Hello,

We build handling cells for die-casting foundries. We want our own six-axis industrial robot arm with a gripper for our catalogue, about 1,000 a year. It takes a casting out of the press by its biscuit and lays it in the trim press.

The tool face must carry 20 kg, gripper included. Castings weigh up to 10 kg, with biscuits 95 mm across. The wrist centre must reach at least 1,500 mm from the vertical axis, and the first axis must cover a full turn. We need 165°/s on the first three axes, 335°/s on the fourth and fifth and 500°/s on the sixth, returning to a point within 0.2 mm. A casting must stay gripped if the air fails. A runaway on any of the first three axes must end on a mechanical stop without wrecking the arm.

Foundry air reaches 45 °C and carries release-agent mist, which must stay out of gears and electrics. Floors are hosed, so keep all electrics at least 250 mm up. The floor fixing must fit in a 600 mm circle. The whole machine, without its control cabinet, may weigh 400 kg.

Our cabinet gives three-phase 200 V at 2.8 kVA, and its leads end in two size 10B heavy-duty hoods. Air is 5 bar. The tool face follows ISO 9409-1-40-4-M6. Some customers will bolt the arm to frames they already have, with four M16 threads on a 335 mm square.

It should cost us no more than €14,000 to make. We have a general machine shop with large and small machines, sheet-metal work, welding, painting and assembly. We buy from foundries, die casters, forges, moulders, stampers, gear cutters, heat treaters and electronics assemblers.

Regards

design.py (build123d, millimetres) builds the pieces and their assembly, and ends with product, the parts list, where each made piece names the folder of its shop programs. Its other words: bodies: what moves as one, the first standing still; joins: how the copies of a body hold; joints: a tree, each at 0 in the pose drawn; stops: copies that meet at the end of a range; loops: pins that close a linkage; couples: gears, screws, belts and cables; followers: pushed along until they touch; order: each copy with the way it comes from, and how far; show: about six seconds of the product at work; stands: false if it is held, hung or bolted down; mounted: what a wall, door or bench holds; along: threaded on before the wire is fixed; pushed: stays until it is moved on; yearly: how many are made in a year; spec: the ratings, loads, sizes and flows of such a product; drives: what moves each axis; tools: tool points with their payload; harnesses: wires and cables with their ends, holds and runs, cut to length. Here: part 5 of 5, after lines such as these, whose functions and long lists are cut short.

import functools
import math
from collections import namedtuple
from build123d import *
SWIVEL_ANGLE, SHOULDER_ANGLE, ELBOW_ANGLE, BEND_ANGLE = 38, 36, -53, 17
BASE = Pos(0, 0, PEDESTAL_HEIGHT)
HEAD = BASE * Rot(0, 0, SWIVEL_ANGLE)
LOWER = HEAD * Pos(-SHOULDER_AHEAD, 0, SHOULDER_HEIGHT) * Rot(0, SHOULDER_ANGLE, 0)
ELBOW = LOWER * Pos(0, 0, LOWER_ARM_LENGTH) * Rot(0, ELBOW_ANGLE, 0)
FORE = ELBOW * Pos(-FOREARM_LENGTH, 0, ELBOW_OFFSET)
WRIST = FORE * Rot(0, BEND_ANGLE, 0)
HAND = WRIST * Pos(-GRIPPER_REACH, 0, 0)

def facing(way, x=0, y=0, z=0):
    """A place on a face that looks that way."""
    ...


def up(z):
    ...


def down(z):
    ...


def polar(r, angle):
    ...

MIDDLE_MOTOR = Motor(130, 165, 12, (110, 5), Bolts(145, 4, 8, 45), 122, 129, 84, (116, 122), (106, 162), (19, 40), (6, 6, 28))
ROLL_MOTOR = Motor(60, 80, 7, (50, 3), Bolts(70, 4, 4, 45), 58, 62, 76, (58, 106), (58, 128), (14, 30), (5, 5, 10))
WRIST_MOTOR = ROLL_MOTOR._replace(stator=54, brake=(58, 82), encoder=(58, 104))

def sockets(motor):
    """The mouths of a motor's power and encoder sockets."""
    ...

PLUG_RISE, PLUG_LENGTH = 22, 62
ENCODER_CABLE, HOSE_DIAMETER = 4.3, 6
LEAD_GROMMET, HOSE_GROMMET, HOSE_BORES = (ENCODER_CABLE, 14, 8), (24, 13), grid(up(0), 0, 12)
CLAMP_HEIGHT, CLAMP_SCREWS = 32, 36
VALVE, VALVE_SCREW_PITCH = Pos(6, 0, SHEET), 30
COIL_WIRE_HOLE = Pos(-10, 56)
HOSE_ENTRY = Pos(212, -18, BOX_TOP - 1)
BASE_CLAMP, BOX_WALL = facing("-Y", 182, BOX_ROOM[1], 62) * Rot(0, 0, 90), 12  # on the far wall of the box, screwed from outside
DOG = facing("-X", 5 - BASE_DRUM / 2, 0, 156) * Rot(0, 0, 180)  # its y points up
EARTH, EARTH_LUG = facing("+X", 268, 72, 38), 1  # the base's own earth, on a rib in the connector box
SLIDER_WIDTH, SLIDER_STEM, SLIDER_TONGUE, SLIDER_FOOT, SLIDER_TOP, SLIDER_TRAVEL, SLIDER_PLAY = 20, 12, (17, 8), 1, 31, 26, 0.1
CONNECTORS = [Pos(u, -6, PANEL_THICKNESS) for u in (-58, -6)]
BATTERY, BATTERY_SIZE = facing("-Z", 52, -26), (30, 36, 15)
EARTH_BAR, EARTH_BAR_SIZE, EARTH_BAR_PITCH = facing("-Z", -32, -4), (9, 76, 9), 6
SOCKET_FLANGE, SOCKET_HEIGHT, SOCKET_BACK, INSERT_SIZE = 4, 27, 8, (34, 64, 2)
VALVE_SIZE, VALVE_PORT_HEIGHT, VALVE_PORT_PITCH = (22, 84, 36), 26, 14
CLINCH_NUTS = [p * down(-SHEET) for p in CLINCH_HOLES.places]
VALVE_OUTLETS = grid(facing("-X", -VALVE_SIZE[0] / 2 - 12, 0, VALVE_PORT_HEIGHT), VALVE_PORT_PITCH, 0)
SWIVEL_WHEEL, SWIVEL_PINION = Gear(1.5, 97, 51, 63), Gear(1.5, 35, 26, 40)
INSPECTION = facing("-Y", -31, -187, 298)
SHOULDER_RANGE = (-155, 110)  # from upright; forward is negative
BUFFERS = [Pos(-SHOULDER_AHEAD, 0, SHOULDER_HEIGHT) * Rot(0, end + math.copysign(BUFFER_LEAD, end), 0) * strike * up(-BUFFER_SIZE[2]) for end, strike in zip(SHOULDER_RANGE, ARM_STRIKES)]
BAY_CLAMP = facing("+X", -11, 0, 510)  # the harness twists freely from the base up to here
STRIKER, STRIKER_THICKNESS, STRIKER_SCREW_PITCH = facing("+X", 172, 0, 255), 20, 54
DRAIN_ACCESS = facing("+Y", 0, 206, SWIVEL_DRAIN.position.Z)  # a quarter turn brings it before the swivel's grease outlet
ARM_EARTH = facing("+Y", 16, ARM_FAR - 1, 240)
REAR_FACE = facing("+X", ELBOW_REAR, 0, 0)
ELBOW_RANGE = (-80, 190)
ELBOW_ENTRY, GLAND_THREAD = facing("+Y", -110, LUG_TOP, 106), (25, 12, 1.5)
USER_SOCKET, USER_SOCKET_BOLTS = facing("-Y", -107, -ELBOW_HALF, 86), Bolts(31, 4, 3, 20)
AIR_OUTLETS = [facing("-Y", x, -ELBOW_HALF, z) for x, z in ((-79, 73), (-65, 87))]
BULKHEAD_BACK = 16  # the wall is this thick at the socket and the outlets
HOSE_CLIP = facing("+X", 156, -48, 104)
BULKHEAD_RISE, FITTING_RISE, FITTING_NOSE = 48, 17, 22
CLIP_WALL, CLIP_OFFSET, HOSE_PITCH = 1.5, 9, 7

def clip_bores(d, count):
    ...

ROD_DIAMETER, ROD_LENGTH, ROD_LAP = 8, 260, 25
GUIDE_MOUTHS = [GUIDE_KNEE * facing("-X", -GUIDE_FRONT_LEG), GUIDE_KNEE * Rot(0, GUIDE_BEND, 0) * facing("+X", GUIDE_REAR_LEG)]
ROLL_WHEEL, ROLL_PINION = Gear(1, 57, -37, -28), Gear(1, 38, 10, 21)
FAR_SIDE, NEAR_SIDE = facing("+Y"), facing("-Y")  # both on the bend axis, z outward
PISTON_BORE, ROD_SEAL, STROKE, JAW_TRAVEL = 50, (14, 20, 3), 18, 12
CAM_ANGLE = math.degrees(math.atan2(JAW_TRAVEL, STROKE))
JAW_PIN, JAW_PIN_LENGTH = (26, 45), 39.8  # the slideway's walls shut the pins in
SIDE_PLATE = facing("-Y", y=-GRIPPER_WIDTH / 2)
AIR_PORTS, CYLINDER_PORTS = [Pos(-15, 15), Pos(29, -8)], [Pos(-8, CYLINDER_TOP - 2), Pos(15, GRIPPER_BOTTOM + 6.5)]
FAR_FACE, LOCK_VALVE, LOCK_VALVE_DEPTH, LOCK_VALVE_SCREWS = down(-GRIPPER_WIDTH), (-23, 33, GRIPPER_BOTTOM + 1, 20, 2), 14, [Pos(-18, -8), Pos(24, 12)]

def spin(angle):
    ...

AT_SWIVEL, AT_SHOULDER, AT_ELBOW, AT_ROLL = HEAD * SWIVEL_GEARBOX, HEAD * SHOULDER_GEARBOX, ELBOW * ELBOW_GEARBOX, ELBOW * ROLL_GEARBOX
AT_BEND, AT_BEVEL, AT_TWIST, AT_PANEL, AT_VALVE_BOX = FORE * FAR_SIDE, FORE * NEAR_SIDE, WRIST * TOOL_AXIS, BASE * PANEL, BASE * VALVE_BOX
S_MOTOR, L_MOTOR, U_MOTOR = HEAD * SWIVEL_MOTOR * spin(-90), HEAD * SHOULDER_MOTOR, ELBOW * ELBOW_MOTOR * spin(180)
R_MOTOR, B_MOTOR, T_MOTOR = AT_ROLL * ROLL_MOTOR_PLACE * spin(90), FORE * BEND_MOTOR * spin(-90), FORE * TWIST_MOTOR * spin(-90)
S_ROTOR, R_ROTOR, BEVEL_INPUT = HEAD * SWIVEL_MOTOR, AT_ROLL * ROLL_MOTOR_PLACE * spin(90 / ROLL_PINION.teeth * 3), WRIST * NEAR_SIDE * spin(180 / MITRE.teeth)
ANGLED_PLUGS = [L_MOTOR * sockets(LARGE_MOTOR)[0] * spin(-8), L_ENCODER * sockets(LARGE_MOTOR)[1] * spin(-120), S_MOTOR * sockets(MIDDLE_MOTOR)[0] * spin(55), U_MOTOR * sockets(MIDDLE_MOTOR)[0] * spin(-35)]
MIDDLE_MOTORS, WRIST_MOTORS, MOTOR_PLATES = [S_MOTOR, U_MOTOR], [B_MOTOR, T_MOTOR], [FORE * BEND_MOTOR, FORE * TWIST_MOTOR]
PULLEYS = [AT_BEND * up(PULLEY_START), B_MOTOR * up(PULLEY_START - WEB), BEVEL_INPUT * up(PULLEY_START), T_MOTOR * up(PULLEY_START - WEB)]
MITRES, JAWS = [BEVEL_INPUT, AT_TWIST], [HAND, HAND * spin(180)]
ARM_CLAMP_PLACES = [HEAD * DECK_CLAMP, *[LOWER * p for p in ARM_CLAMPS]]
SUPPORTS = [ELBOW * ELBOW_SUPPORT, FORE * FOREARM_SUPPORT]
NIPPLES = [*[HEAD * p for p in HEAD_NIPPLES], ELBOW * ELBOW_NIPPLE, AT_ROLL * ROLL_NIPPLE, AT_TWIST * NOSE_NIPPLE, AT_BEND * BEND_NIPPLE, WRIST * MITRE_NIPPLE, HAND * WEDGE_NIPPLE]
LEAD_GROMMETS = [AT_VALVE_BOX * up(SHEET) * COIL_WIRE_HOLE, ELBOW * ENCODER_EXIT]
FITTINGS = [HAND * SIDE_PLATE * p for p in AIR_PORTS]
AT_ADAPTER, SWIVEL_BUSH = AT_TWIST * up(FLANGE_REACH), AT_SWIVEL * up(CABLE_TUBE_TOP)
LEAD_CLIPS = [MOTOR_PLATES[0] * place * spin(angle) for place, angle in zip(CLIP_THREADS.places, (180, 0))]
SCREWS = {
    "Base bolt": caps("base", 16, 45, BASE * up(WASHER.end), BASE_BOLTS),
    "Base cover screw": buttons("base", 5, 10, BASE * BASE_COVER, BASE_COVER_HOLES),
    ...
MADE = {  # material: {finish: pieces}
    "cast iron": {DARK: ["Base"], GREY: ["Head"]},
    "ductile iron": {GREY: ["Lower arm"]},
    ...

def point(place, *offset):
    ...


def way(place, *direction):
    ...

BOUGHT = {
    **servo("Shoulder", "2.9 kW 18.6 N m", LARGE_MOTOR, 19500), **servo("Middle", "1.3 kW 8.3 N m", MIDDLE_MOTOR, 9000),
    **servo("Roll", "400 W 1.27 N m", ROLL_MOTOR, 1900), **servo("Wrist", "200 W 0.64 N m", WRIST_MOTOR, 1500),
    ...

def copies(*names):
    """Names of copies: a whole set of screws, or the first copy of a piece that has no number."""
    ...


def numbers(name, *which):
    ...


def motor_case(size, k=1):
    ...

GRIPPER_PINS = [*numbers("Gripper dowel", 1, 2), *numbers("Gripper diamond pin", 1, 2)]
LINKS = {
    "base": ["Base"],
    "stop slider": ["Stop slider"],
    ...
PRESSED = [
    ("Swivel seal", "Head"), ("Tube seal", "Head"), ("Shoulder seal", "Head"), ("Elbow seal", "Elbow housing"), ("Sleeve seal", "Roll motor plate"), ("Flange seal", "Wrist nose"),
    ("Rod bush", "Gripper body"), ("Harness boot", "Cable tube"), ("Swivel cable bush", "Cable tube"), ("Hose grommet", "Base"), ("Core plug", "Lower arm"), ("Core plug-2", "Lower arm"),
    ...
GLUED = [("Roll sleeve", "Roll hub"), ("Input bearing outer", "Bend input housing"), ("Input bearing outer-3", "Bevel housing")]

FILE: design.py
CLAMPED = [("Hose eye", "Guide rod"), ("Boot clamp", "Harness boot")]
WELDED = [("Pedestal tube", "Pedestal foot"), ("Pedestal tube", "Pedestal plate"), ("Guide tube", "Guide foot"), ("Guide tube", "Guide rod")]  # MAG fillets; TIG on the guide


def hinge(name, on, moves, place, limits=None, drawn=0):
    return {"name": name, "type": "hinge", "on": on, "moves": moves, "at": point(place), "axis": way(place), **({"range": [v - drawn for v in limits]} if limits else {})}


def slide(name, moves, axis, travel):
    return {"name": name, "type": "slide", "on": "hand", "moves": moves, "at": point(HAND), "axis": axis, "range": [0, travel]}


def couple(follows, drive, follower, driver, **how):
    return {"follows": follows, "drive": drive, "between": copies(follower, driver), **how}


# ---------------------------------------------------------------- Order of assembly
def put(names, place=None, travel=0):
    """A step: the copies come in from the place's +z side, or from its -z side if the travel is negative."""
    names = [names] if isinstance(names, str) else names
    step = {"put": [n for name in names for n in ([name] if name[0] == "@" else copies(name))]}
    return step | {"from": way(place, 0, 0, math.copysign(1, travel)), "travel": abs(travel)} if place else step


def steer(names, frame, *moves):
    """A step whose way has corners: its moves, from the copies' place outward."""
    return put(names) | {"path": [way(frame, *move) for move in moves]}


def fasten(name, extra=12):
    return put(name, SCREWS[name].places[0], SCREWS[name].length + extra)


def group(name, *steps):
    return {"group": name, "steps": list(steps)}


def rings(piece, k=1):
    return [f"{piece} bearing inner-{k}", f"{piece} bearing outer-{k}"]


def motor_unit(size, k=1):
    return [*motor_case(size, k), f"{size} rotor-{k}"]


def sideways(place):
    return place * facing("+X")


def pulley_steps(k, screw):
    place = PULLEYS[k - 1]
    return [steer(f"Small key-{k}", place, (3.1, 0, 0), (0, 0, 20)),
            group(f"pulley {k}", put(f"Pulley-{k}"), put(f"Pulley flange-{k}", place, 10)), put(f"@pulley {k}", place, 25), put(f"End washer-{k}", place, 15), fasten(screw)]


def mitre_steps(k, screw):
    place = MITRES[k - 1]
    return [put(f"Mitre shim-{k}", place, -20), put(f"Gear key-{k}", sideways(place), 40), put(f"Mitre gear-{k}", place, -20), fasten(screw, 30)]


def wrist_motor_group(axis, k):
    place = WRIST_MOTORS[k - 1]
    return group(f"{axis.lower()} motor", put(motor_unit("Wrist", k)), put(f"Wrist motor plate-{k}", place, 40), fasten(f"{axis} motor screw", 100), put(f"Pulley spacer-{k}", place, 30),
                 *pulley_steps(2 * k, f"{axis} rotor pulley screw"))


# The arm is built on a stand that is open below, and is then lowered onto its pedestal; here the pedestal comes up to it
# A belt is endless, and goes on together with its motor's pulley
ORDER = [
    put("Base"), group("swivel stop", put("Swivel dog"), put("Stop slider", BASE * DOG, -25)), put("@swivel stop", BASE * DOG, 30), fasten("Dog screw"),
    put("Carrier seal", BASE, 50), fasten("Swivel outlet plug", 60),
    put(["Swivel reducer case", "Swivel reducer carrier", "Centre gear"], BASE, 60), fasten("Swivel case bolt"), put("Carrier dowel", BASE, 25),
    group("swivel wheel", put("Swivel wheel"), put(rings("Wheel"), BASE, 20)), put("@swivel wheel", BASE, 30), fasten("Swivel wheel screw"),
    put("Cable tube", BASE, -340), fasten("Cable tube screw", 230),
    group("head", put("Head"), put("Swivel seal", HEAD, -120), put("Tube seal", HEAD, -150), put("Shoulder seal", L_MOTOR, -200), put(numbers("Grease nipple", 1, 2), HEAD, 340),
          put("Grease nipple-3", NIPPLES[2], 200), put("Core plug-3", HEAD * DRAIN_ACCESS, 20), put("Swivel striker", HEAD * STRIKER, 50), fasten("Striker bolt"),
          put("Shoulder buffer", HEAD * BUFFERS[0], 40), fasten("Front buffer screw", 35), put("Shoulder buffer-2", HEAD * BUFFERS[1], 40), fasten("Rear buffer screw", 35)),
    put("@head", HEAD, 200), fasten("Swivel through bolt", 240), steer("Swivel cable bush", HEAD, (0, 0, 30), (60, 0, 0), (0, 0, 330)),
    group("boot", put("Harness boot"), put("Boot clamp", HEAD, -15)), steer("@boot", HEAD, (0, 0, 16), (60, 0, 0), (0, 0, 330)),
    group("swivel motor", put(motor_unit("Middle")), put("Middle key", sideways(S_ROTOR), 80), put("Swivel pinion", S_ROTOR, 50), fasten("Swivel pinion screw", 70)),
    put("@swivel motor", HEAD, 380), fasten("Swivel motor screw", 320), put("Eye shim", HEAD, 160), put(numbers("Lifting eye", 1, 2), HEAD, 160),
    put(["Shoulder reducer case", "Shoulder reducer carrier"], AT_SHOULDER, 200), fasten("Shoulder case bolt", 150), put("Carrier dowel-2", AT_SHOULDER, 130),
    group("lower arm", put("Lower arm"), put(numbers("Core plug", 1, 2), AT_SHOULDER, -20)),
    put("@lower arm", AT_SHOULDER, 150), fasten("Shoulder bolt", 100), fasten("Grease outlet plug", 100), put("Hub cover", AT_SHOULDER, 60), fasten("Hub cover screw", 50),
    group("shoulder motor", put(motor_unit("Shoulder")), put("Shoulder key", sideways(L_MOTOR), 100), put("Shoulder input gear", L_MOTOR, 70), fasten("Shoulder input screw")),
    put("@shoulder motor", L_MOTOR, -300), fasten("Shoulder motor screw", 180),
    group("elbow motor", put(motor_unit("Middle", 2)), put("Middle key-2", sideways(U_MOTOR), 80), put("Elbow input gear", U_MOTOR, 50), fasten("Elbow input screw")),
    group("elbow", put("Elbow housing"), put("Elbow seal", U_MOTOR, -130), put(["Elbow reducer case", "Elbow reducer carrier"], AT_ELBOW, 70), fasten("Elbow case bolt", 30),
          put("Grease nipple-4", NIPPLES[3], 20), put(["Carrier dowel-3", *numbers("Stop pad", 1, 2)], AT_ELBOW, 40), fasten("Stop pad screw"), fasten("Bracket plug"), fasten("Drum drain plug", 60)),
    put("@elbow", AT_ELBOW, -100), fasten("Elbow bolt", 30), put("@elbow motor", U_MOTOR, -240), fasten("Elbow motor screw", 160),
    group("roll motor", put(motor_unit("Roll")), put("Roll motor plate", AT_ROLL, 40), fasten("Roll motor screw", 130), put("Sleeve seal", AT_ROLL, 40),
          put("Small key-5", sideways(R_ROTOR), 100), put("Roll pinion", AT_ROLL, 30), fasten("Roll pinion screw", 40)),
    group("roll gear", put("Roll case"), put(["Roll circular spline", "Roll flexspline", "Roll wave generator"], AT_ROLL, 60), fasten("Roll reducer screw"), put("Roll wheel", AT_ROLL, -40),
          fasten("Roll wheel screw"), put("Grease nipple-5", NIPPLES[4], 20), fasten("Roll outlet plug"), put(numbers("Roll dowel", 1, 2), AT_ROLL, -20)),
    put("@roll motor", AT_ROLL, 150), put("@roll gear", AT_ROLL, 60), fasten("Roll case bolt", 60),
    group("roll hub", put("Roll hub"), put("Diamond pin", AT_ROLL, -20), put("Hub dowel", AT_ROLL, 20)), put("@roll hub", AT_ROLL, 20), fasten("Roll hub screw"), put("Roll sleeve", AT_ROLL, 120),
    group("twist shaft", put("Twist shaft"), put(rings("Twist"), AT_TWIST, 40), put(rings("Twist", 2), AT_TWIST, 40), *mitre_steps(2, "Twist input gear screw")),
    group("tool flange", put("Tool flange"), put("Tool dowel", AT_TWIST, 15), put(numbers("Flange pin", 1, 2), AT_TWIST, -30)),  # pressed on the bench, before any bearing is in the way
    group("nose", put("Wrist nose"), put(rings("Flange"), AT_TWIST, -40), put("Nose spacer", AT_TWIST, -40), put("Flange seal", AT_TWIST, 10), put("@tool flange", AT_TWIST, 30),
          put("Twist flexspline", AT_TWIST, -30), fasten("Flange screw", 25),
          group("twist spline", put("Twist circular spline"), put("Spline dowel", AT_TWIST, -15)), put("@twist spline", AT_TWIST, -20)),  # the splines mesh before the generator enters

    group("bend input", put("Bend input housing"), put(rings("Input"), AT_BEND, -20), put("Bend shaft", AT_BEND, -30),  # a sleeve backs the inner ring
          put("Bend seal", AT_BEND, -25),  # back first over a mounting cone, so that the collar can't fold its lip
          put("Gear key-3", sideways(AT_BEND), 45), put("Bend wave generator", AT_BEND, -25), put(rings("Pilot"), AT_BEND, -10), put("End washer-5", AT_BEND, -10), fasten("Bend generator screw"),
          put("Grease nipple-7", AT_BEND, 20), fasten("Bend outlet plug"), *pulley_steps(1, "Bend input pulley screw")),
    group("bevel cartridge", put("Bevel shaft"), put(rings("Input", 2), AT_BEVEL, -40), put(rings("Input", 3), AT_BEVEL, 25), put("Bevel housing", AT_BEVEL, 50), put("Bevel seal", AT_BEVEL, -30),
          *mitre_steps(1, "Bevel input gear screw"), *pulley_steps(3, "Bevel input pulley screw")),
    group("wrist body", put("Wrist body"), put("Grease nipple-8", NIPPLES[7], 20), fasten("Mitre outlet plug")),
    group("bend reducer", put(["Bend circular spline", "Bend flexspline"]), put("Bend dowel", AT_BEND, -15)),
    put("Forearm", AT_ROLL, 30),
    *[steer(numbers("Neck bolt", 2 * k + 1, 2 * k + 2), AT_ROLL, (0, 0, 24), (*polar(60, 45 + 90 * k), 100)) for k in range(4)],
    put("@wrist body", AT_TWIST, 110), put("@bend reducer", AT_BEND, 50), fasten("Wrist body screw", 90), put(rings("Wrist"), AT_BEVEL, 40), put("Wrist circlip", AT_BEVEL, 35),
    put("@bend input", AT_BEND, 45), fasten("Bend housing screw", 20),
    put("@twist shaft", AT_TWIST, 55), put("Twist circlip", AT_TWIST, 20), put("Twist wave generator", AT_TWIST, 25), fasten("Wave generator screw"),
    put("@nose", AT_TWIST, 25), fasten("Nose screw", 50), put("Grease nipple-6", NIPPLES[5], 40), fasten("Twist outlet plug", 30),
    put("@bevel cartridge", AT_BEVEL, 65), fasten("Bevel housing screw", 20),
    wrist_motor_group("Bend", 1), put("@bend motor", B_MOTOR, 140), fasten("Bend plate screw", 30), put(numbers("Lead clip", 1, 2), B_MOTOR, 40), fasten("Lead clip screw", 30),
    {"put": copies("Bend belt"), "in_place": "wound"},
    wrist_motor_group("Twist", 2), put("@twist motor", T_MOTOR, 140), fasten("Twist plate screw", 30), {"put": copies("Twist belt"), "in_place": "wound"},
    put("Harness support", SUPPORTS[0], 100), fasten("Elbow support screw", 50), put("Harness support-2", SUPPORTS[1], 90), fasten("Forearm support screw", 30),
    group("valve tray", put("Valve tray"), *[put(f"Clinch nut-{k}", AT_VALVE_BOX * place, 6) for k, place in enumerate(CLINCH_NUTS, 1)]),
    put("Hose grommet", BASE, 25), put("@valve tray", BASE, 40), put("Lead grommet", BASE, 90), put("Lead grommet-2", LEAD_GROMMETS[1], 30),
    fasten("Valve box screw", 80), put("Valve", BASE, 90), fasten("Valve screw", 50),
    group("connector plate", put("Connector plate"), put(numbers("Base socket", 1, 2), AT_PANEL, 20), fasten("Socket screw", 30), put(numbers("Socket insert", 1, 2), AT_PANEL, -40),
          put(numbers("Board spacer", 1, 2, 3, 4), AT_PANEL, -20), put("Encoder board", AT_PANEL, -20), fasten("Board screw"), put("Battery", AT_PANEL, -30),
          put("Earth bar", AT_PANEL, -30), fasten("Earth bar screw"), put("Battery strap", AT_PANEL, -30), fasten("Strap screw", 25)),
    # The harness is laid from the head: its bare contacts and small housings go down the cable tube, and its far branches up the lower arm. The split bushes and clamps close round it.
    steer("Main cable clamp", BASE, (0, -40, 0), (150, 0, 0)), put("Main cable clamp-2", HEAD, 160), put("Cable clamp", HEAD, 40), put(numbers("Cable clamp", 2, 3), AT_ELBOW, 60),
    steer("Angled plug-4", ELBOW, (0, 0, 41), (0, 24, 0), (170, 0, 0)), *[put(f"Angled plug-{k}", ANGLED_PLUGS[k - 1], travel) for k, travel in ((3, 30), (1, 14), (2, 30))],
    steer("Base cable clamp", BASE, (0, -40, 0), (150, 0, 0)), fasten("Base clamp screw"), put("Main cable clamp-3", HEAD * BAY_CLAMP, 220), fasten("Bay clamp screw", 180),
    put("Cable clamp-4", HEAD, 30), fasten("Deck clamp screw", 2), put(numbers("Cable clamp", 5, 6), AT_ELBOW, 60), fasten("Arm clamp screw"), fasten("Arm earth screw"),
    put("Elbow gland", AT_ELBOW, 100), put("User socket", AT_ELBOW, -30), fasten("User socket screw", 20), group("drum cover", put("Drum cover"), put("Drum ring", AT_ELBOW, 50)), put("@drum cover", AT_ELBOW, -80), fasten("Drum cover screw", 30),
    put("Air outlet-2", AT_ELBOW, -60), put("Air outlet", AT_ELBOW, -80),
    fasten("Earth screw", 60), put("@connector plate", AT_PANEL, 50), fasten("Connector plate screw", 30), put(numbers("Cable hood", 1, 2), AT_PANEL, 30),
    put("Valve cover", BASE, 90), fasten("Valve cover rear screw"), fasten("Valve cover front screw"), put("Inspection plate", HEAD * INSPECTION, 40), fasten("Inspection screw", 30),
    put("Rear cover", ELBOW * REAR_FACE, 60), fasten("Rear cover screw", 60),
    put("Side cover", AT_BEND, 30), fasten("Far cover screw"), put("Side cover-2", AT_BEVEL, 30), fasten("Near cover screw"),
    put("Base cover", BASE, -20), fasten("Base cover screw"), put(numbers("Breather plug", 1, 2, 3, 4, 5), BASE, -20),
    group("pedestal", put("Pedestal tube"), put("Pedestal foot", BASE, -30), put("Pedestal plate", BASE, 30), put(numbers("Base dowel", 1, 2), BASE, 20)), put("@pedestal", BASE, -40),
    *[steer(numbers(name, *pair), BASE, (0, 0, 60), (0, side, 0)) for name in ("Base washer", "Base bolt") for side, pair in ((-200, (1, 3)), (200, (2, 4)))],
    group("jaws", put("Wedge"), put("Jaw", sideways(JAWS[0]), 40), put("Jaw-2", sideways(JAWS[1]), 40), put(numbers("Jaw pin", 1, 2), AT_BEND, 50)),
    group("gripper", put("Gripper body"), put("Rod bush", HAND, 60), put("Rod seal", HAND, -50), group("piston", put("Piston"), put("Piston ring", HAND, -15)), put("@piston", HAND, -55),
          group("cap", put("Cylinder cap"), put("Cap ring", HAND, 15)), put("@cap", HAND, -20), fasten("Cylinder cap screw"),
          put("@jaws", HAND, 50), fasten("Wedge screw", 40), put("Gripper top plate", HAND, 30), fasten("Top plate screw", 20), put(numbers("Finger", 1, 2), HAND, 20),
          fasten("Inner finger screw", 20), fasten("Outer finger screw", 20), group("gripper plate", put("Gripper plate"), put(GRIPPER_PINS, AT_BEVEL, -15)),
          put("@gripper plate", AT_BEVEL, 20), fasten("Gripper screw"), put([*numbers("Air fitting", 1, 2), "Grease nipple-9"], AT_BEVEL, 20), put("Lock valve", AT_BEVEL, -20), fasten("Lock valve screw")),
    put("Gripper adapter", AT_TWIST, 20), fasten("Adapter screw"), put("@gripper", AT_BEVEL, 100), fasten("Gripper plate screw", 30),
    group("guide", put("Guide tube"), put("Guide foot", AT_ELBOW, 20), put("Guide rod", AT_ROLL, 40),
          put("Guide bush", AT_ROLL, ROD_LENGTH), put("Guide bush-2", ELBOW * GUIDE_MOUTHS[1], 20)),
    put("@guide", ELBOW, 60), fasten("Guide screw", 60), put("Hose eye", AT_ROLL, 30), put("Hose clip", ELBOW * HOSE_CLIP, 20), fasten("Hose clip screw"),
]

# ---------------------------------------------------------------- Wiring
# Each rail comes from the controller's cabinet through the two base sockets; its stop button opens the servo contactor and drops the brakes.
#   200 V, three phases and earth: one amplifier for each motor, through the power socket; amps at the drive's rated torque as in MOTOR_WIRES, up to three times that at the peak.
#   Earth: from the power socket's frame to the earth bar, and from there one wire each to the base, the lower arm and every motor, whose bare flange earths its link.
#   24 V: one output for each brake (0.3 to 0.8 A) and two for the valve's coils (0.02 A), through the signal socket.
#   24 V, 1 A: four user wires from the signal socket to the socket on the elbow.
#   Screens: each encoder cable's drain wire joins the encoder's case to the board's frame ground (FG), which its spacers earth and the signal socket takes on.
#   5 V, 0.6 A and six serial pairs: servo control board, through the signal socket and the encoder board to the encoders.
#   3.6 V: the battery behind the connector plate, through the encoder board; it keeps the encoders' count of turns.
AXES = "SLURBT"
MOTOR_WIRES = {  # AWG and amps of the motor, then of its brake
    "S": (14, 10.7, 22, 0.4), "L": (12, 15.5, 22, 0.8), "U": (16, 5.5, 22, 0.4), "R": (20, 2.8, 22, 0.3), "B": (22, 1.6, 22, 0.3), "T": (22, 1.6, 22, 0.3)}
PHASES, BRAKE_LEADS = {"U": "red", "V": "white", "W": "blue"}, {"BRAKE_24V": "yellow", "BRAKE_0V": "grey"}
M23_PINS = {"U": 1, "V": 2, "PE": 3, "BRAKE_24V": 4, "BRAKE_0V": 5, "W": 6}  # power insert 5 + PE: its third contact leads, and is bonded to the shell
MICRO_FIT_PINS = {"U": 1, "V": 2, "W": 3, "PE": 4, "BRAKE_24V": 5, "BRAKE_0V": 6}
USER_LEADS = {"USER_24V": "brown", "USER_0V": "blue", "USER_IN1": "black", "USER_IN2": "white"}
ENCODER_COLOURS = ["red", "black", "orange", "brown", "blue", "white", "screen"]
HOSE = {"kind": "black PU hose", "d": HOSE_DIAMETER}


def encoder_nets(axis):
    return ["+5V", "GND", "VBAT", "GND", f"{axis}_DATA_P", f"{axis}_DATA_N", "FG"]


SIGNAL_NETS = ["+5V", "+5V", "GND", "GND", *[net for axis in AXES for net in encoder_nets(axis)[4:6]], "FG", "FG"]
BRAKE_PINS, USER_PINS, VALVE_PINS, FRAME_EARTH = range(25, 37), range(37, 41), range(19, 22), Pos(-12, 28)


def motor_wires(k, axis):
    gauge, amps, brake_gauge, brake = MOTOR_WIRES[axis]
    plug = M23_PINS if axis in "SLU" else MICRO_FIT_PINS
    return [*[[f"{axis}_{lead}", f"power.{3 * k + pin}", f"{axis}.{plug[lead]}", f"AWG{gauge} PTFE 600 V {colour}", amps] for pin, (lead, colour) in enumerate(PHASES.items(), 1)],
            ["PE", f"earths.{k + 1}", f"{axis}.{plug['PE']}", f"AWG{gauge} PTFE 600 V green-yellow", 0],
            *[[f"{axis}_{lead}", f"low.{BRAKE_PINS[2 * k + n]}", f"{axis}.{plug[lead]}", f"AWG{brake_gauge} PTFE 600 V {colour}", brake] for n, (lead, colour) in enumerate(BRAKE_LEADS.items())]]


def end(on, by, place, **more):
    return {"on": copies(on)[0], "by": by, "at": point(place), "out": way(place), "row": way(place, 1, 0, 0), **more}


def hold(place, **how):
    return {"at": point(place), "along": way(place), **how}


def led(frame, *points):
    return [point(frame, *p) for p in points]


def run(cover, *via):
    return {"via": list(via), "cover": cover}


def contacts(k, pins):
    """Crimp contacts in the back of a base socket, six in a row."""
    back = AT_PANEL * CONNECTORS[k - 1] * down(-SOCKET_BACK)
    places = {str(pin): (4.8 * ((pin - 1) % 6 - 2.5), 8 * ((pin - 1) // 6 - 3), 0) for pin in pins}
    middle = Pos(0, sum(v for _, v, _ in places.values()) / len(places))
    return end(f"Socket insert-{k}", "ferrule", back * middle, pins={pin: point(back, *at) for pin, at in places.items()})


def earth_bar(pins):
    top = AT_PANEL * EARTH_BAR * up(EARTH_BAR_SIZE[2])
    places = {str(pin): EARTH_BAR_PITCH * (pin - 5) for pin in pins}
    return end("Earth bar", "ferrule", top * Pos(0, sum(places.values()) / len(places)), pins={pin: point(top, 0, v, 0) for pin, v in places.items()})


def motor_ends(axis, frame, motor, on):
    """A small motor inside the arm: its two plugs are of different families."""
    power, encoder = (frame * mouth for mouth in sockets(motor))
    return {axis: end(on, "Micro-Fit 2x3", power, keyed="marked with the axis' letter"), f"{axis}e": end(on, "CLIK-Mate 2x4", encoder, keyed="marked with the axis' letter")}


def angled(on, pins, k):
    return end(on, f"M23 {pins}", ANGLED_PLUGS[k - 1] * facing("+X", PLUG_LENGTH, 0, PLUG_RISE), drawn=f"Angled plug-{k}", keyed="marked with the axis' letter")


def encoder_plug(on, motor, angle, **more):
    """A sealed, angled M12 plug."""
    mouth = motor * sockets(MIDDLE_MOTOR)[1] * spin(angle)
    return end(on, "M12 8", mouth, exit=way(mouth, 0, 1, 0), **more)


def clamped(place, cap, screw):
    return hold(place * facing("+Y", z=CLAMP_HEIGHT / 2), by=cap, after=copies(screw)[0])


# Where the swivel and the roll twist them, the wires and cables lie loose and greased, so that each turns on its own.
# Every lead to the connector plate lies in a loop in the box: the plate comes 150 mm off with all plugged in, to be wired and for a change of battery.
# The swivel's 180 degrees fall on 430 mm along its axis, and the roll's 200 on 445 mm; an encoder cable bears 466 degrees a metre.
ARM_HARNESS = {
    "name": "Arm", "after": "Angled plug-2",
    "ends": {
        "power": contacts(1, range(1, 19)), "low": contacts(2, [*BRAKE_PINS, *USER_PINS]), "earths": earth_bar(range(1, 8)),
        "lug": {"on": "Lower arm-1", "by": "ring M5", "at": point(LOWER * ARM_EARTH), "out": way(LOWER, 0, 0, -1), "row": way(LOWER * ARM_EARTH)},
        **{f"J{k}": {"board": "Encoder board-1", "ref": f"J{k}", "keyed": "marked with the axis' letter"} for k in range(1, 7)},
        **{f"valve{k}": end("Valve", "fitting", AT_VALVE_BOX * VALVE * p) for k, p in enumerate(VALVE_OUTLETS, 1)},
        **{f"air{k}": end(f"Air outlet-{k}", "fitting", ELBOW * p * down(-BULKHEAD_BACK)) for k, p in enumerate(AIR_OUTLETS, 1)},
        "user": end("User socket", "solder", ELBOW * USER_SOCKET * down(-BULKHEAD_BACK), pitch=2.5),
        "L": angled("Shoulder stator", 6, 1), "Le": angled("Shoulder encoder", 12, 2), "S": angled("Middle stator", 6, 3), "U": angled("Middle stator-2", 6, 4) | {"fitted_in_place": True},
        "Se": encoder_plug("Middle encoder", S_MOTOR, -53),
        "Ue": encoder_plug("Middle encoder-2", U_MOTOR, 90, fitted_in_place=True, after="Drum cover screw-1"),
        **motor_ends("R", R_MOTOR, ROLL_MOTOR, "Roll stator"), **motor_ends("B", B_MOTOR, WRIST_MOTOR, "Wrist encoder"), **motor_ends("T", T_MOTOR, WRIST_MOTOR, "Wrist encoder-2")},
    "holds": {
        **{f"roof{k}": hold(BASE * HOSE_ENTRY * bore * up(-5), by="Hose grommet-1") for k, bore in enumerate(HOSE_BORES, 1)}, "foot": hold(BASE * facing("-X", 204, 68, 62)),
        "base": clamped(BASE * BASE_CLAMP, "Base cable clamp-1", "Base clamp screw"),
        "top": clamped(HEAD * BAY_CLAMP, "Main cable clamp-3", "Bay clamp screw"), "bay": hold(HEAD * BAY_CLAMP * facing("+Y", 0, 20, CLAMP_HEIGHT / 2)),
        **{name: clamped(place, f"Cable clamp-{k}", f"{link} clamp screw")
           for k, (name, link, place) in enumerate(zip(("deck", "hub", "arm"), ("Deck", "Arm", "Arm"), ARM_CLAMP_PLACES), 4)},
        "entry": hold(ELBOW * ELBOW_ENTRY * up(6), by="Elbow gland-1"), "elbow": hold(ELBOW * facing("+Y", -96, 26, 92)),
        "drum": hold(LEAD_GROMMETS[1] * up(-2.5), by="Lead grommet-2"),
        "rear": hold(SUPPORTS[0] * Pos(-6, 0, -25), tie="Harness support-1"), "front": hold(FORE * facing("-X", 362, 0, 1), tie="Harness support-2"),
        **{f"clip{k}": hold(place * clip_bores(4, 1)[0], by=f"Lead clip-{k}") for k, place in enumerate(LEAD_CLIPS, 1)}},
    "runs": [
        run("sleeve", "power", 345, *led(BASE, (250, -58, 50), (180, -60, 44), (146, -28, 42), (180, 4, 42), (216, 8, 46), (238, 38, 54)), "foot"),
        run("sleeve", "low", 320, *led(BASE, (250, -24, 78), (190, -48, 66), (160, -22, 62), (186, 8, 62), (216, 12, 62), (236, 40, 62)), "foot"),
        run("sleeve", "earths", 330, *led(BASE, (250, -40, 60), (184, -52, 54), (154, -24, 52), (184, 6, 52), (216, 10, 54), (236, 40, 58)), "foot"),
        *[[f"J{k}", 290, *led(BASE, (262, 20, 104), (252, -34, 104), (214, -52, 98), (186, -24, 90), (214, 10, 80), (238, 40, 70)), "foot"] for k in range(1, 7)],
        *[[f"valve{k}", 80, f"roof{k}", 182 - 10 * k, *led(BASE, (222, -8, 90), (250, 30, 66), (238, 62, 62)), "foot"] for k in (1, 2)], run("sleeve", "foot", 22, "base"),
        ["base", 650, *led(BASE, (120, 58, 52), (50, 24, 40), (4, 2, 76), (-6, 0, 160), (0, 0, 240), (0, 0, 330), (0, 0, 420)), "top"], run("sleeve", "top", 20, "bay"),
        run("sleeve", "bay", 275, *led(HEAD, (30, 14, 562), (90, 44, 548), (160, 54, 510)), "S"), ["bay", 255, *led(HEAD, (30, 8, 560), (84, 34, 546), (140, 56, 530)), "Se"],
        run("sleeve", "bay", 310, *led(HEAD, (4, -24, 562), (4, -52, 520), (0, -60, 462), (-12, -92, 432), (-44, -118, 404)), "L"),
        ["bay", 255, *led(HEAD, (2, -22, 560), (-2, -48, 524), (-4, -58, 480), (-22, -86, 458)), "Le"],
        run("sleeve", "bay", 420, *led(HEAD, (8, 26, 572), (12, 56, 530), (8, 50, 450), (-10, 46, 396), (-30, 78, 368)), "deck"),
        run("sleeve", "deck", 515, *led(HEAD, (-66, 212, 346), (-140, 238, 400), (-196, 238, 480), (-192, 220, 556), (-132, 192, 606)), "hub"),
        run("sleeve", "hub", 465, *led(LOWER, (-28, 165, 240), (-30, 135, 320), (-22, 135, 440), (-18, 142, 510)), "arm"), ["hub", 85, "lug"],
        run("sleeve", "arm", 440, *led(LOWER, (-12, 158, 690), (-42, 198, 758), (-108, 204, 766), (-144, 160, 722)), "entry"),
        ["entry", 107, "elbow"], ["elbow", 106, "air1"], ["elbow", 111, "air2"], ["elbow", 130, "user"], ["elbow", 70, "U"],
        ["elbow", 260, *led(ELBOW, (-70, -16, 104), (-10, -16, 104), (44, -46, 62)), "drum", 215, *led(ELBOW, (118, -80, 40), (116, -122, 58), (80, -146, 70)), "Ue"],
        ["elbow", 135, *led(ELBOW, (-92, -16, 106), (-80, -26, 138)), "R"], ["elbow", 205, *led(ELBOW, (-104, -24, 100), (-100, -56, 126), (-80, -44, 146), (-73, -12, 130)), "Re"],
        run("ties", "elbow", 385, *led(ELBOW, (-76, -14, 106), (-20, -30, 114), (45, -34, 112), (80, -48, 112), (112, -38, 120), (116, -12, 132), (70, 0, 140)), "rear"),
        ["rear", 445, *led(ELBOW, (-130, 0, 140), (-250, 0, 140)), "front"], ["front", 100, "B"], ["front", 100, "Be"],
        ["front", 106, "clip1", 87, "T"], ["front", 106, "clip2", 93, "Te"]],
    "wires": [*[wire for k, axis in enumerate(AXES) for wire in motor_wires(k, axis)], ["PE", "earths.7", "lug.1", "AWG16 PTFE 600 V green-yellow", 0],
              *[[net, f"low.{USER_PINS[n]}", f"user.{n + 1}", f"AWG22 PTFE 600 V {colour}", 1 if n < 2 else 0.01] for n, (net, colour) in enumerate(USER_LEADS.items())]],
    "cables": [*[{"kind": "6x0.08 screened robot cable", "d": ENCODER_CABLE, "from": f"J{k}", "to": f"{axis}e",
                  "cores": [[net, str(pin), str(pin), colour, 0.1 * (pin < 3)] for pin, (net, colour) in enumerate(zip(encoder_nets(axis), ENCODER_COLOURS), 1)]} for k, axis in enumerate(AXES, 1)],
               *[HOSE | {"from": f"valve{k}", "to": f"air{k}"} for k in (1, 2)]]}
SIGNAL_LINK = {
    "name": "Signal link", "after": "Strap screw-2", "ends": {"socket": contacts(2, range(1, len(SIGNAL_NETS) + 1)), "board": {"board": "Encoder board-1", "ref": "J7"}},
    "runs": [run("sleeve", "socket", 95, *led(BASE, (284, 2, 86), (274, 26, 92)), "board")],
    "wires": [[net, f"socket.{pin}", f"board.{pin}", "AWG26 " + {"+5V": "red", "GND": "black", "FG": "grey"}[net], 0.3 * (pin < 5)] for pin, net in enumerate(SIGNAL_NETS, 1) if "DATA" not in net],
    "cables": [{"kind": "2x0.14 twisted pair", "d": 2.1, "from": "socket", "to": "board",
                "cores": [[net, *[str(SIGNAL_NETS.index(net) + 1)] * 2, colour, 0] for net, colour in zip(encoder_nets(axis)[4:6], ENCODER_COLOURS[4:6])]} for axis in AXES]}
# The valve box is open to mist, so sealant fills the grommet round the coils' leads.
VALVE_LEAD = {
    "name": "Valve lead", "after": "Angled plug-2",
    "ends": {"socket": contacts(2, VALVE_PINS), "coils": end("Valve", "lead", AT_VALVE_BOX * VALVE * facing("+Y", 0, VALVE_SIZE[1] / 2, 24), pitch=2)},
    "runs": [run("sleeve", "coils", 330, *led(AT_VALVE_BOX * COIL_WIRE_HOLE, (0, 0, 6), (0, 0, -20)), *led(BASE, (250, 46, 112), (196, 40, 110), (196, 14, 104), (250, 4, 84), (276, -6, 72)), "socket")],
    "wires": [[net, f"coils.{pin}", f"socket.{VALVE_PINS[pin - 1]}", f"AWG24 {colour}", 0.02] for pin, (net, colour) in enumerate((("GRIP_CLOSE", "red"), ("GRIP_OPEN", "white"), ("VALVE_0V", "black")), 1)]}
EARTH_LINK = {
    "name": "Earth link", "after": "Strap screw-2", "ends": {"frame": end("Socket insert", "ferrule", AT_PANEL * CONNECTORS[0] * down(-SOCKET_BACK) * FRAME_EARTH), "bar": earth_bar([9])},
    "runs": [["frame", 60, "bar"]],
    "wires": [["PE", "frame.1", "bar.9", "AWG12 green-yellow", 0]]}
EARTH_LEAD = {
    "name": "Earth lead", "after": "Angled plug-2",
    "ends": {"bar": earth_bar([8]), "lug": {"on": "Base-1", "by": "ring M5", "at": point(BASE * EARTH), "out": [0, -1, 0], "row": [1, 0, 0]}},
    "runs": [["bar", 270, *led(BASE, (262, -40, 40), (214, -44, 32), (184, -14, 32), (210, 18, 32), (256, 26, 34)), "lug"]], "wires": [["PE", "bar.8", "lug.1", "AWG12 green-yellow", 0]]}
BATTERY_LEAD = {
    "name": "Battery lead", "after": "Strap screw-2",
    "ends": {"cells": end("Battery", "lead", AT_PANEL * BATTERY * Pos(8, -14, BATTERY_SIZE[2]), pitch=2), "board": {"board": "Encoder board-1", "ref": "J8"}},
    "runs": [["cells", 75, *led(BASE, (284, 74, 70), (280, 80, 88)), "board"]],
    "wires": [["BAT1", "cells.1", "board.1", "AWG26 red", 0.001], ["GND", "cells.2", "board.2", "AWG26 black", 0.001]]}


def tool_hose(k, first, second):
    """From the outlet to the clip, in a short bow that stays within the housing's width, and through the guide. The slack for the wrist hangs in the loop under it."""
    side = HOSE_PITCH * (k - 1.5)
    behind_elbow = led(ELBOW * up(side), (170, -4, 112), (190, 40, 128), (170, 54, 168), (140, 30, 184))
    through_guide = led(ELBOW * Pos(0, side), (110, 6, 192), (74, 0, 204), (-134, 0, 275), (-380, 0, 278), (-560, 0, 281), (-614, 0, 281), (-674, -15, 282), (-731, -60, 256))
    under_wrist = led(FORE * Pos(0, side), (-11, -100, 67), (-44, -112, -13), (-67, -110, -74))
    under_wrist += led(WRIST * Pos(0, side), (-61, -100, -140), (-95, -88, -168), (-129, -76, -178), (-168, -66, -170), (10 * k - 216, -56, -144), (30 * k - 270, -50, -102))
    return {"name": f"Tool hose {k}",
            "ends": {"outlet": end(f"Air outlet-{k}", "fitting", ELBOW * AIR_OUTLETS[k - 1] * facing("+X", FITTING_NOSE, 0, BULKHEAD_RISE)),
                     "port": end(f"Air fitting-{k}", "fitting", FITTINGS[k - 1] * facing("-Y", 0, -FITTING_NOSE, FITTING_RISE))},
            "holds": {"clip": hold(ELBOW * HOSE_CLIP * clip_bores(HOSE["d"], 2)[k - 1], by="Hose clip-1")},
            "runs": [["outlet", first, *led(ELBOW * up(side), (0, -156, 82), (100, -138, 96), (152, -96, 108)), "clip", second, *behind_elbow, *through_guide, *under_wrist, "port"]],
            "cables": [HOSE | {"from": "outlet", "to": "port"}]}


HARNESSES = [ARM_HARNESS, SIGNAL_LINK, VALVE_LEAD, EARTH_LINK, EARTH_LEAD, BATTERY_LEAD, tool_hose(1, 300, 1730), tool_hose(2, 288, 1685)]

product = {
    "name": "Six-axis industrial robot, 20 kg, with die-casting gripper",
    "yearly": 1000,
    "pieces": {name: {"folder": name.lower().replace(" ", "_"), "material": material, "finish": finish}
               for material, finishes in MADE.items() for finish, names in finishes.items() for name in names} | BOUGHT,
    "bodies": {body: copies(*names, *[name for name, s in SCREWS.items() if s.body == body]) for body, names in LINKS.items()},
    "joins": [[*copies(*pair), how] for how, pairs in (("press", PRESSED), ("weld", WELDED), ("glue", GLUED), ("clamp", CLAMPED)) for pair in pairs],
    "joints": [
        hinge("swivel", "base", "head", AT_SWIVEL, (-180, 180), SWIVEL_ANGLE),
        hinge("shoulder", "head", "lower arm", LOWER * FAR_SIDE, SHOULDER_RANGE, SHOULDER_ANGLE),
        hinge("elbow", "lower arm", "elbow", ELBOW * FAR_SIDE, ELBOW_RANGE, ELBOW_ANGLE),
        hinge("roll", "elbow", "forearm", AT_ROLL, (-200, 200)),
        hinge("bend", "forearm", "wrist", AT_BEND, (-140, 140), BEND_ANGLE),
        hinge("twist", "wrist", "hand", AT_TWIST, (-360, 360)),
        slide("grip", "piston", way(HAND), STROKE), *[slide(body, body, way(jaw, -1, 0, 0), JAW_TRAVEL) for body, jaw in zip(("inner jaw", "outer jaw"), JAWS)],
        {"name": "stop slider", "type": "slide", "on": "base", "moves": "stop slider", "at": point(BASE * DOG), "axis": way(BASE * DOG, 1, 0, 0), "range": [-SLIDER_TRAVEL, SLIDER_TRAVEL]},
        *[hinge(body, on, body, place) for body, on, place in (
            ("centre gear", "head", AT_SWIVEL), ("swivel rotor", "head", S_ROTOR * down(0)), ("shoulder rotor", "head", L_MOTOR), ("elbow rotor", "elbow", U_MOTOR),
            ("roll input", "elbow", AT_ROLL), ("roll rotor", "elbow", R_ROTOR), ("bend input", "forearm", PULLEYS[0]), ("bend rotor", "forearm", PULLEYS[1]),
            ("twist input", "wrist", AT_TWIST), ("bevel input", "wrist", PULLEYS[2]), ("twist rotor", "forearm", PULLEYS[3]))]],
    "couples": [
        couple("centre gear", "swivel", "Centre gear", "Swivel reducer carrier", ratio=35.75, unit=True),  # 36.75 against the base, less the head's own turn
        couple("swivel rotor", "centre gear", "Swivel pinion", "Swivel wheel", ratio=-SWIVEL_WHEEL.teeth / SWIVEL_PINION.teeth),
        couple("shoulder rotor", "shoulder", "Shoulder input gear", "Shoulder reducer carrier", ratio=111, unit=True),
        couple("elbow rotor", "elbow", "Elbow input gear", "Elbow reducer carrier", ratio=-121, unit=True),
        couple("roll input", "roll", "Roll wave generator", "Roll flexspline", ratio=-50, unit=True),
        couple("roll rotor", "roll input", "Roll pinion", "Roll wheel", ratio=-ROLL_WHEEL.teeth / ROLL_PINION.teeth),
        couple("bend input", "bend", "Bend wave generator", "Bend flexspline", ratio=-80, unit=True),
        couple("bend rotor", "bend input", "Pulley-2", "Pulley-1", belt="Bend belt-1"),
        couple("twist input", "twist", "Twist wave generator", "Twist flexspline", ratio=-50, unit=True),
        couple("bevel input", "twist input", "Mitre gear-1", "Mitre gear-2", ratio=-1),
        couple("twist rotor", "bevel input", "Pulley-4", "Pulley-3", belt="Twist belt-1")],  # the motor also turns by the bend's angle
    "loops": [{"between": ["piston", body], "type": "slot", "at": point(jaw, JAW_PIN[0], 0, JAW_PIN[1]), "axis": way(jaw, 0, 1, 0), "along": way(jaw * Rot(0, CAM_ANGLE, 0))}
              for body, jaw in zip(("inner jaw", "outer jaw"), JAWS)],
    "stops": [{"joint": "grip", "at": 0, "between": copies("Piston", "Cylinder cap")}, {"joint": "grip", "at": STROKE, "between": copies("Piston", "Gripper body")},
              *[{"joint": "stop slider", "at": s * SLIDER_TRAVEL, "between": copies("Stop slider", "Swivel dog")} for s in (-1, 1)]],
    "followers": [{"joint": "stop slider", "between": copies("Stop slider", "Swivel striker"), "pushed": True}],
    # Motor torque x ratio x efficiency (0.8 cycloidal, 0.7 to 0.78 strain wave), or the reducer's own limit where that is lower.
    "drives": [
        {"joint": "swivel", "by": copies("Middle stator", "Middle rotor"), "rated": 655, "peak": 1800, "speed": 165, "brake": True},
        {"joint": "shoulder", "by": copies("Shoulder stator", "Shoulder rotor"), "rated": 1078, "peak": 2695, "speed": 165, "brake": True},
        {"joint": "elbow", "by": ["Middle stator-2", "Middle rotor-2"], "rated": 412, "peak": 1029, "speed": 165, "brake": True},
        {"joint": "roll", "by": copies("Roll stator", "Roll rotor"), "rated": 66, "peak": 200, "speed": 335, "brake": True},
        {"joint": "bend", "by": copies("Wrist stator", "Wrist rotor"), "rated": 40, "peak": 96, "speed": 335, "brake": True},
        {"joint": "twist", "by": ["Wrist stator-2", "Wrist rotor-2"], "rated": 21, "peak": 44, "speed": 500, "brake": True, "with": "bend"},
        {"joint": "grip", "by": copies("Gripper body", "Piston"), "rated": 980, "peak": 1170, "speed": 60}],  # shop air at 5 and 6 bar, from the valve's rear port
    "tools": [{"on": "Tool flange-1", "at": point(AT_ADAPTER), "payload_kg": 20}],  # gripper included, within 39 N m about the bend axis and 19.6 N m about the twist axis
    "order": ORDER,
    "harnesses": HARNESSES,
    "show": [
        {"move": {"swivel": -38, "shoulder": -60, "elbow": 55, "bend": 5, "twist": 90}, "seconds": 1.4},
        {"move": {"grip": STROKE}, "seconds": 0.4},
        {"move": {"shoulder": -15, "elbow": 22, "bend": -7}, "seconds": 1},
        {"move": {"swivel": 75, "shoulder": -75, "elbow": 55, "roll": 60, "bend": -55, "twist": 0}, "seconds": 1.8},
        {"move": {"grip": 0}, "seconds": 0.4},
        {"move": {"swivel": 0, "shoulder": 0, "elbow": 0, "roll": 0, "bend": 0}, "seconds": 1.4}],
    "stands": False,
    "mounted": copies("Pedestal foot"),
    "spec": {"grams": 315000,
             "volts": 200, "watts": 2800, "mates": [["Tool flange-1", "PCD 40"]],
             "work": [{"drive": "grip", "by": "fluid", "out": "inner jaw", "travel": JAW_TRAVEL, "newtons": 350, "rated": 980}],
             "flows": [{"of": "air", "bar": 5, "in": point(port, 0, 0, -7), "out": point(HAND * SIDE_PLATE * inlet * FAR_FACE, 0, 0, -4), "bore": 2.5} for port, inlet in zip(FITTINGS, CYLINDER_PORTS)]},
}
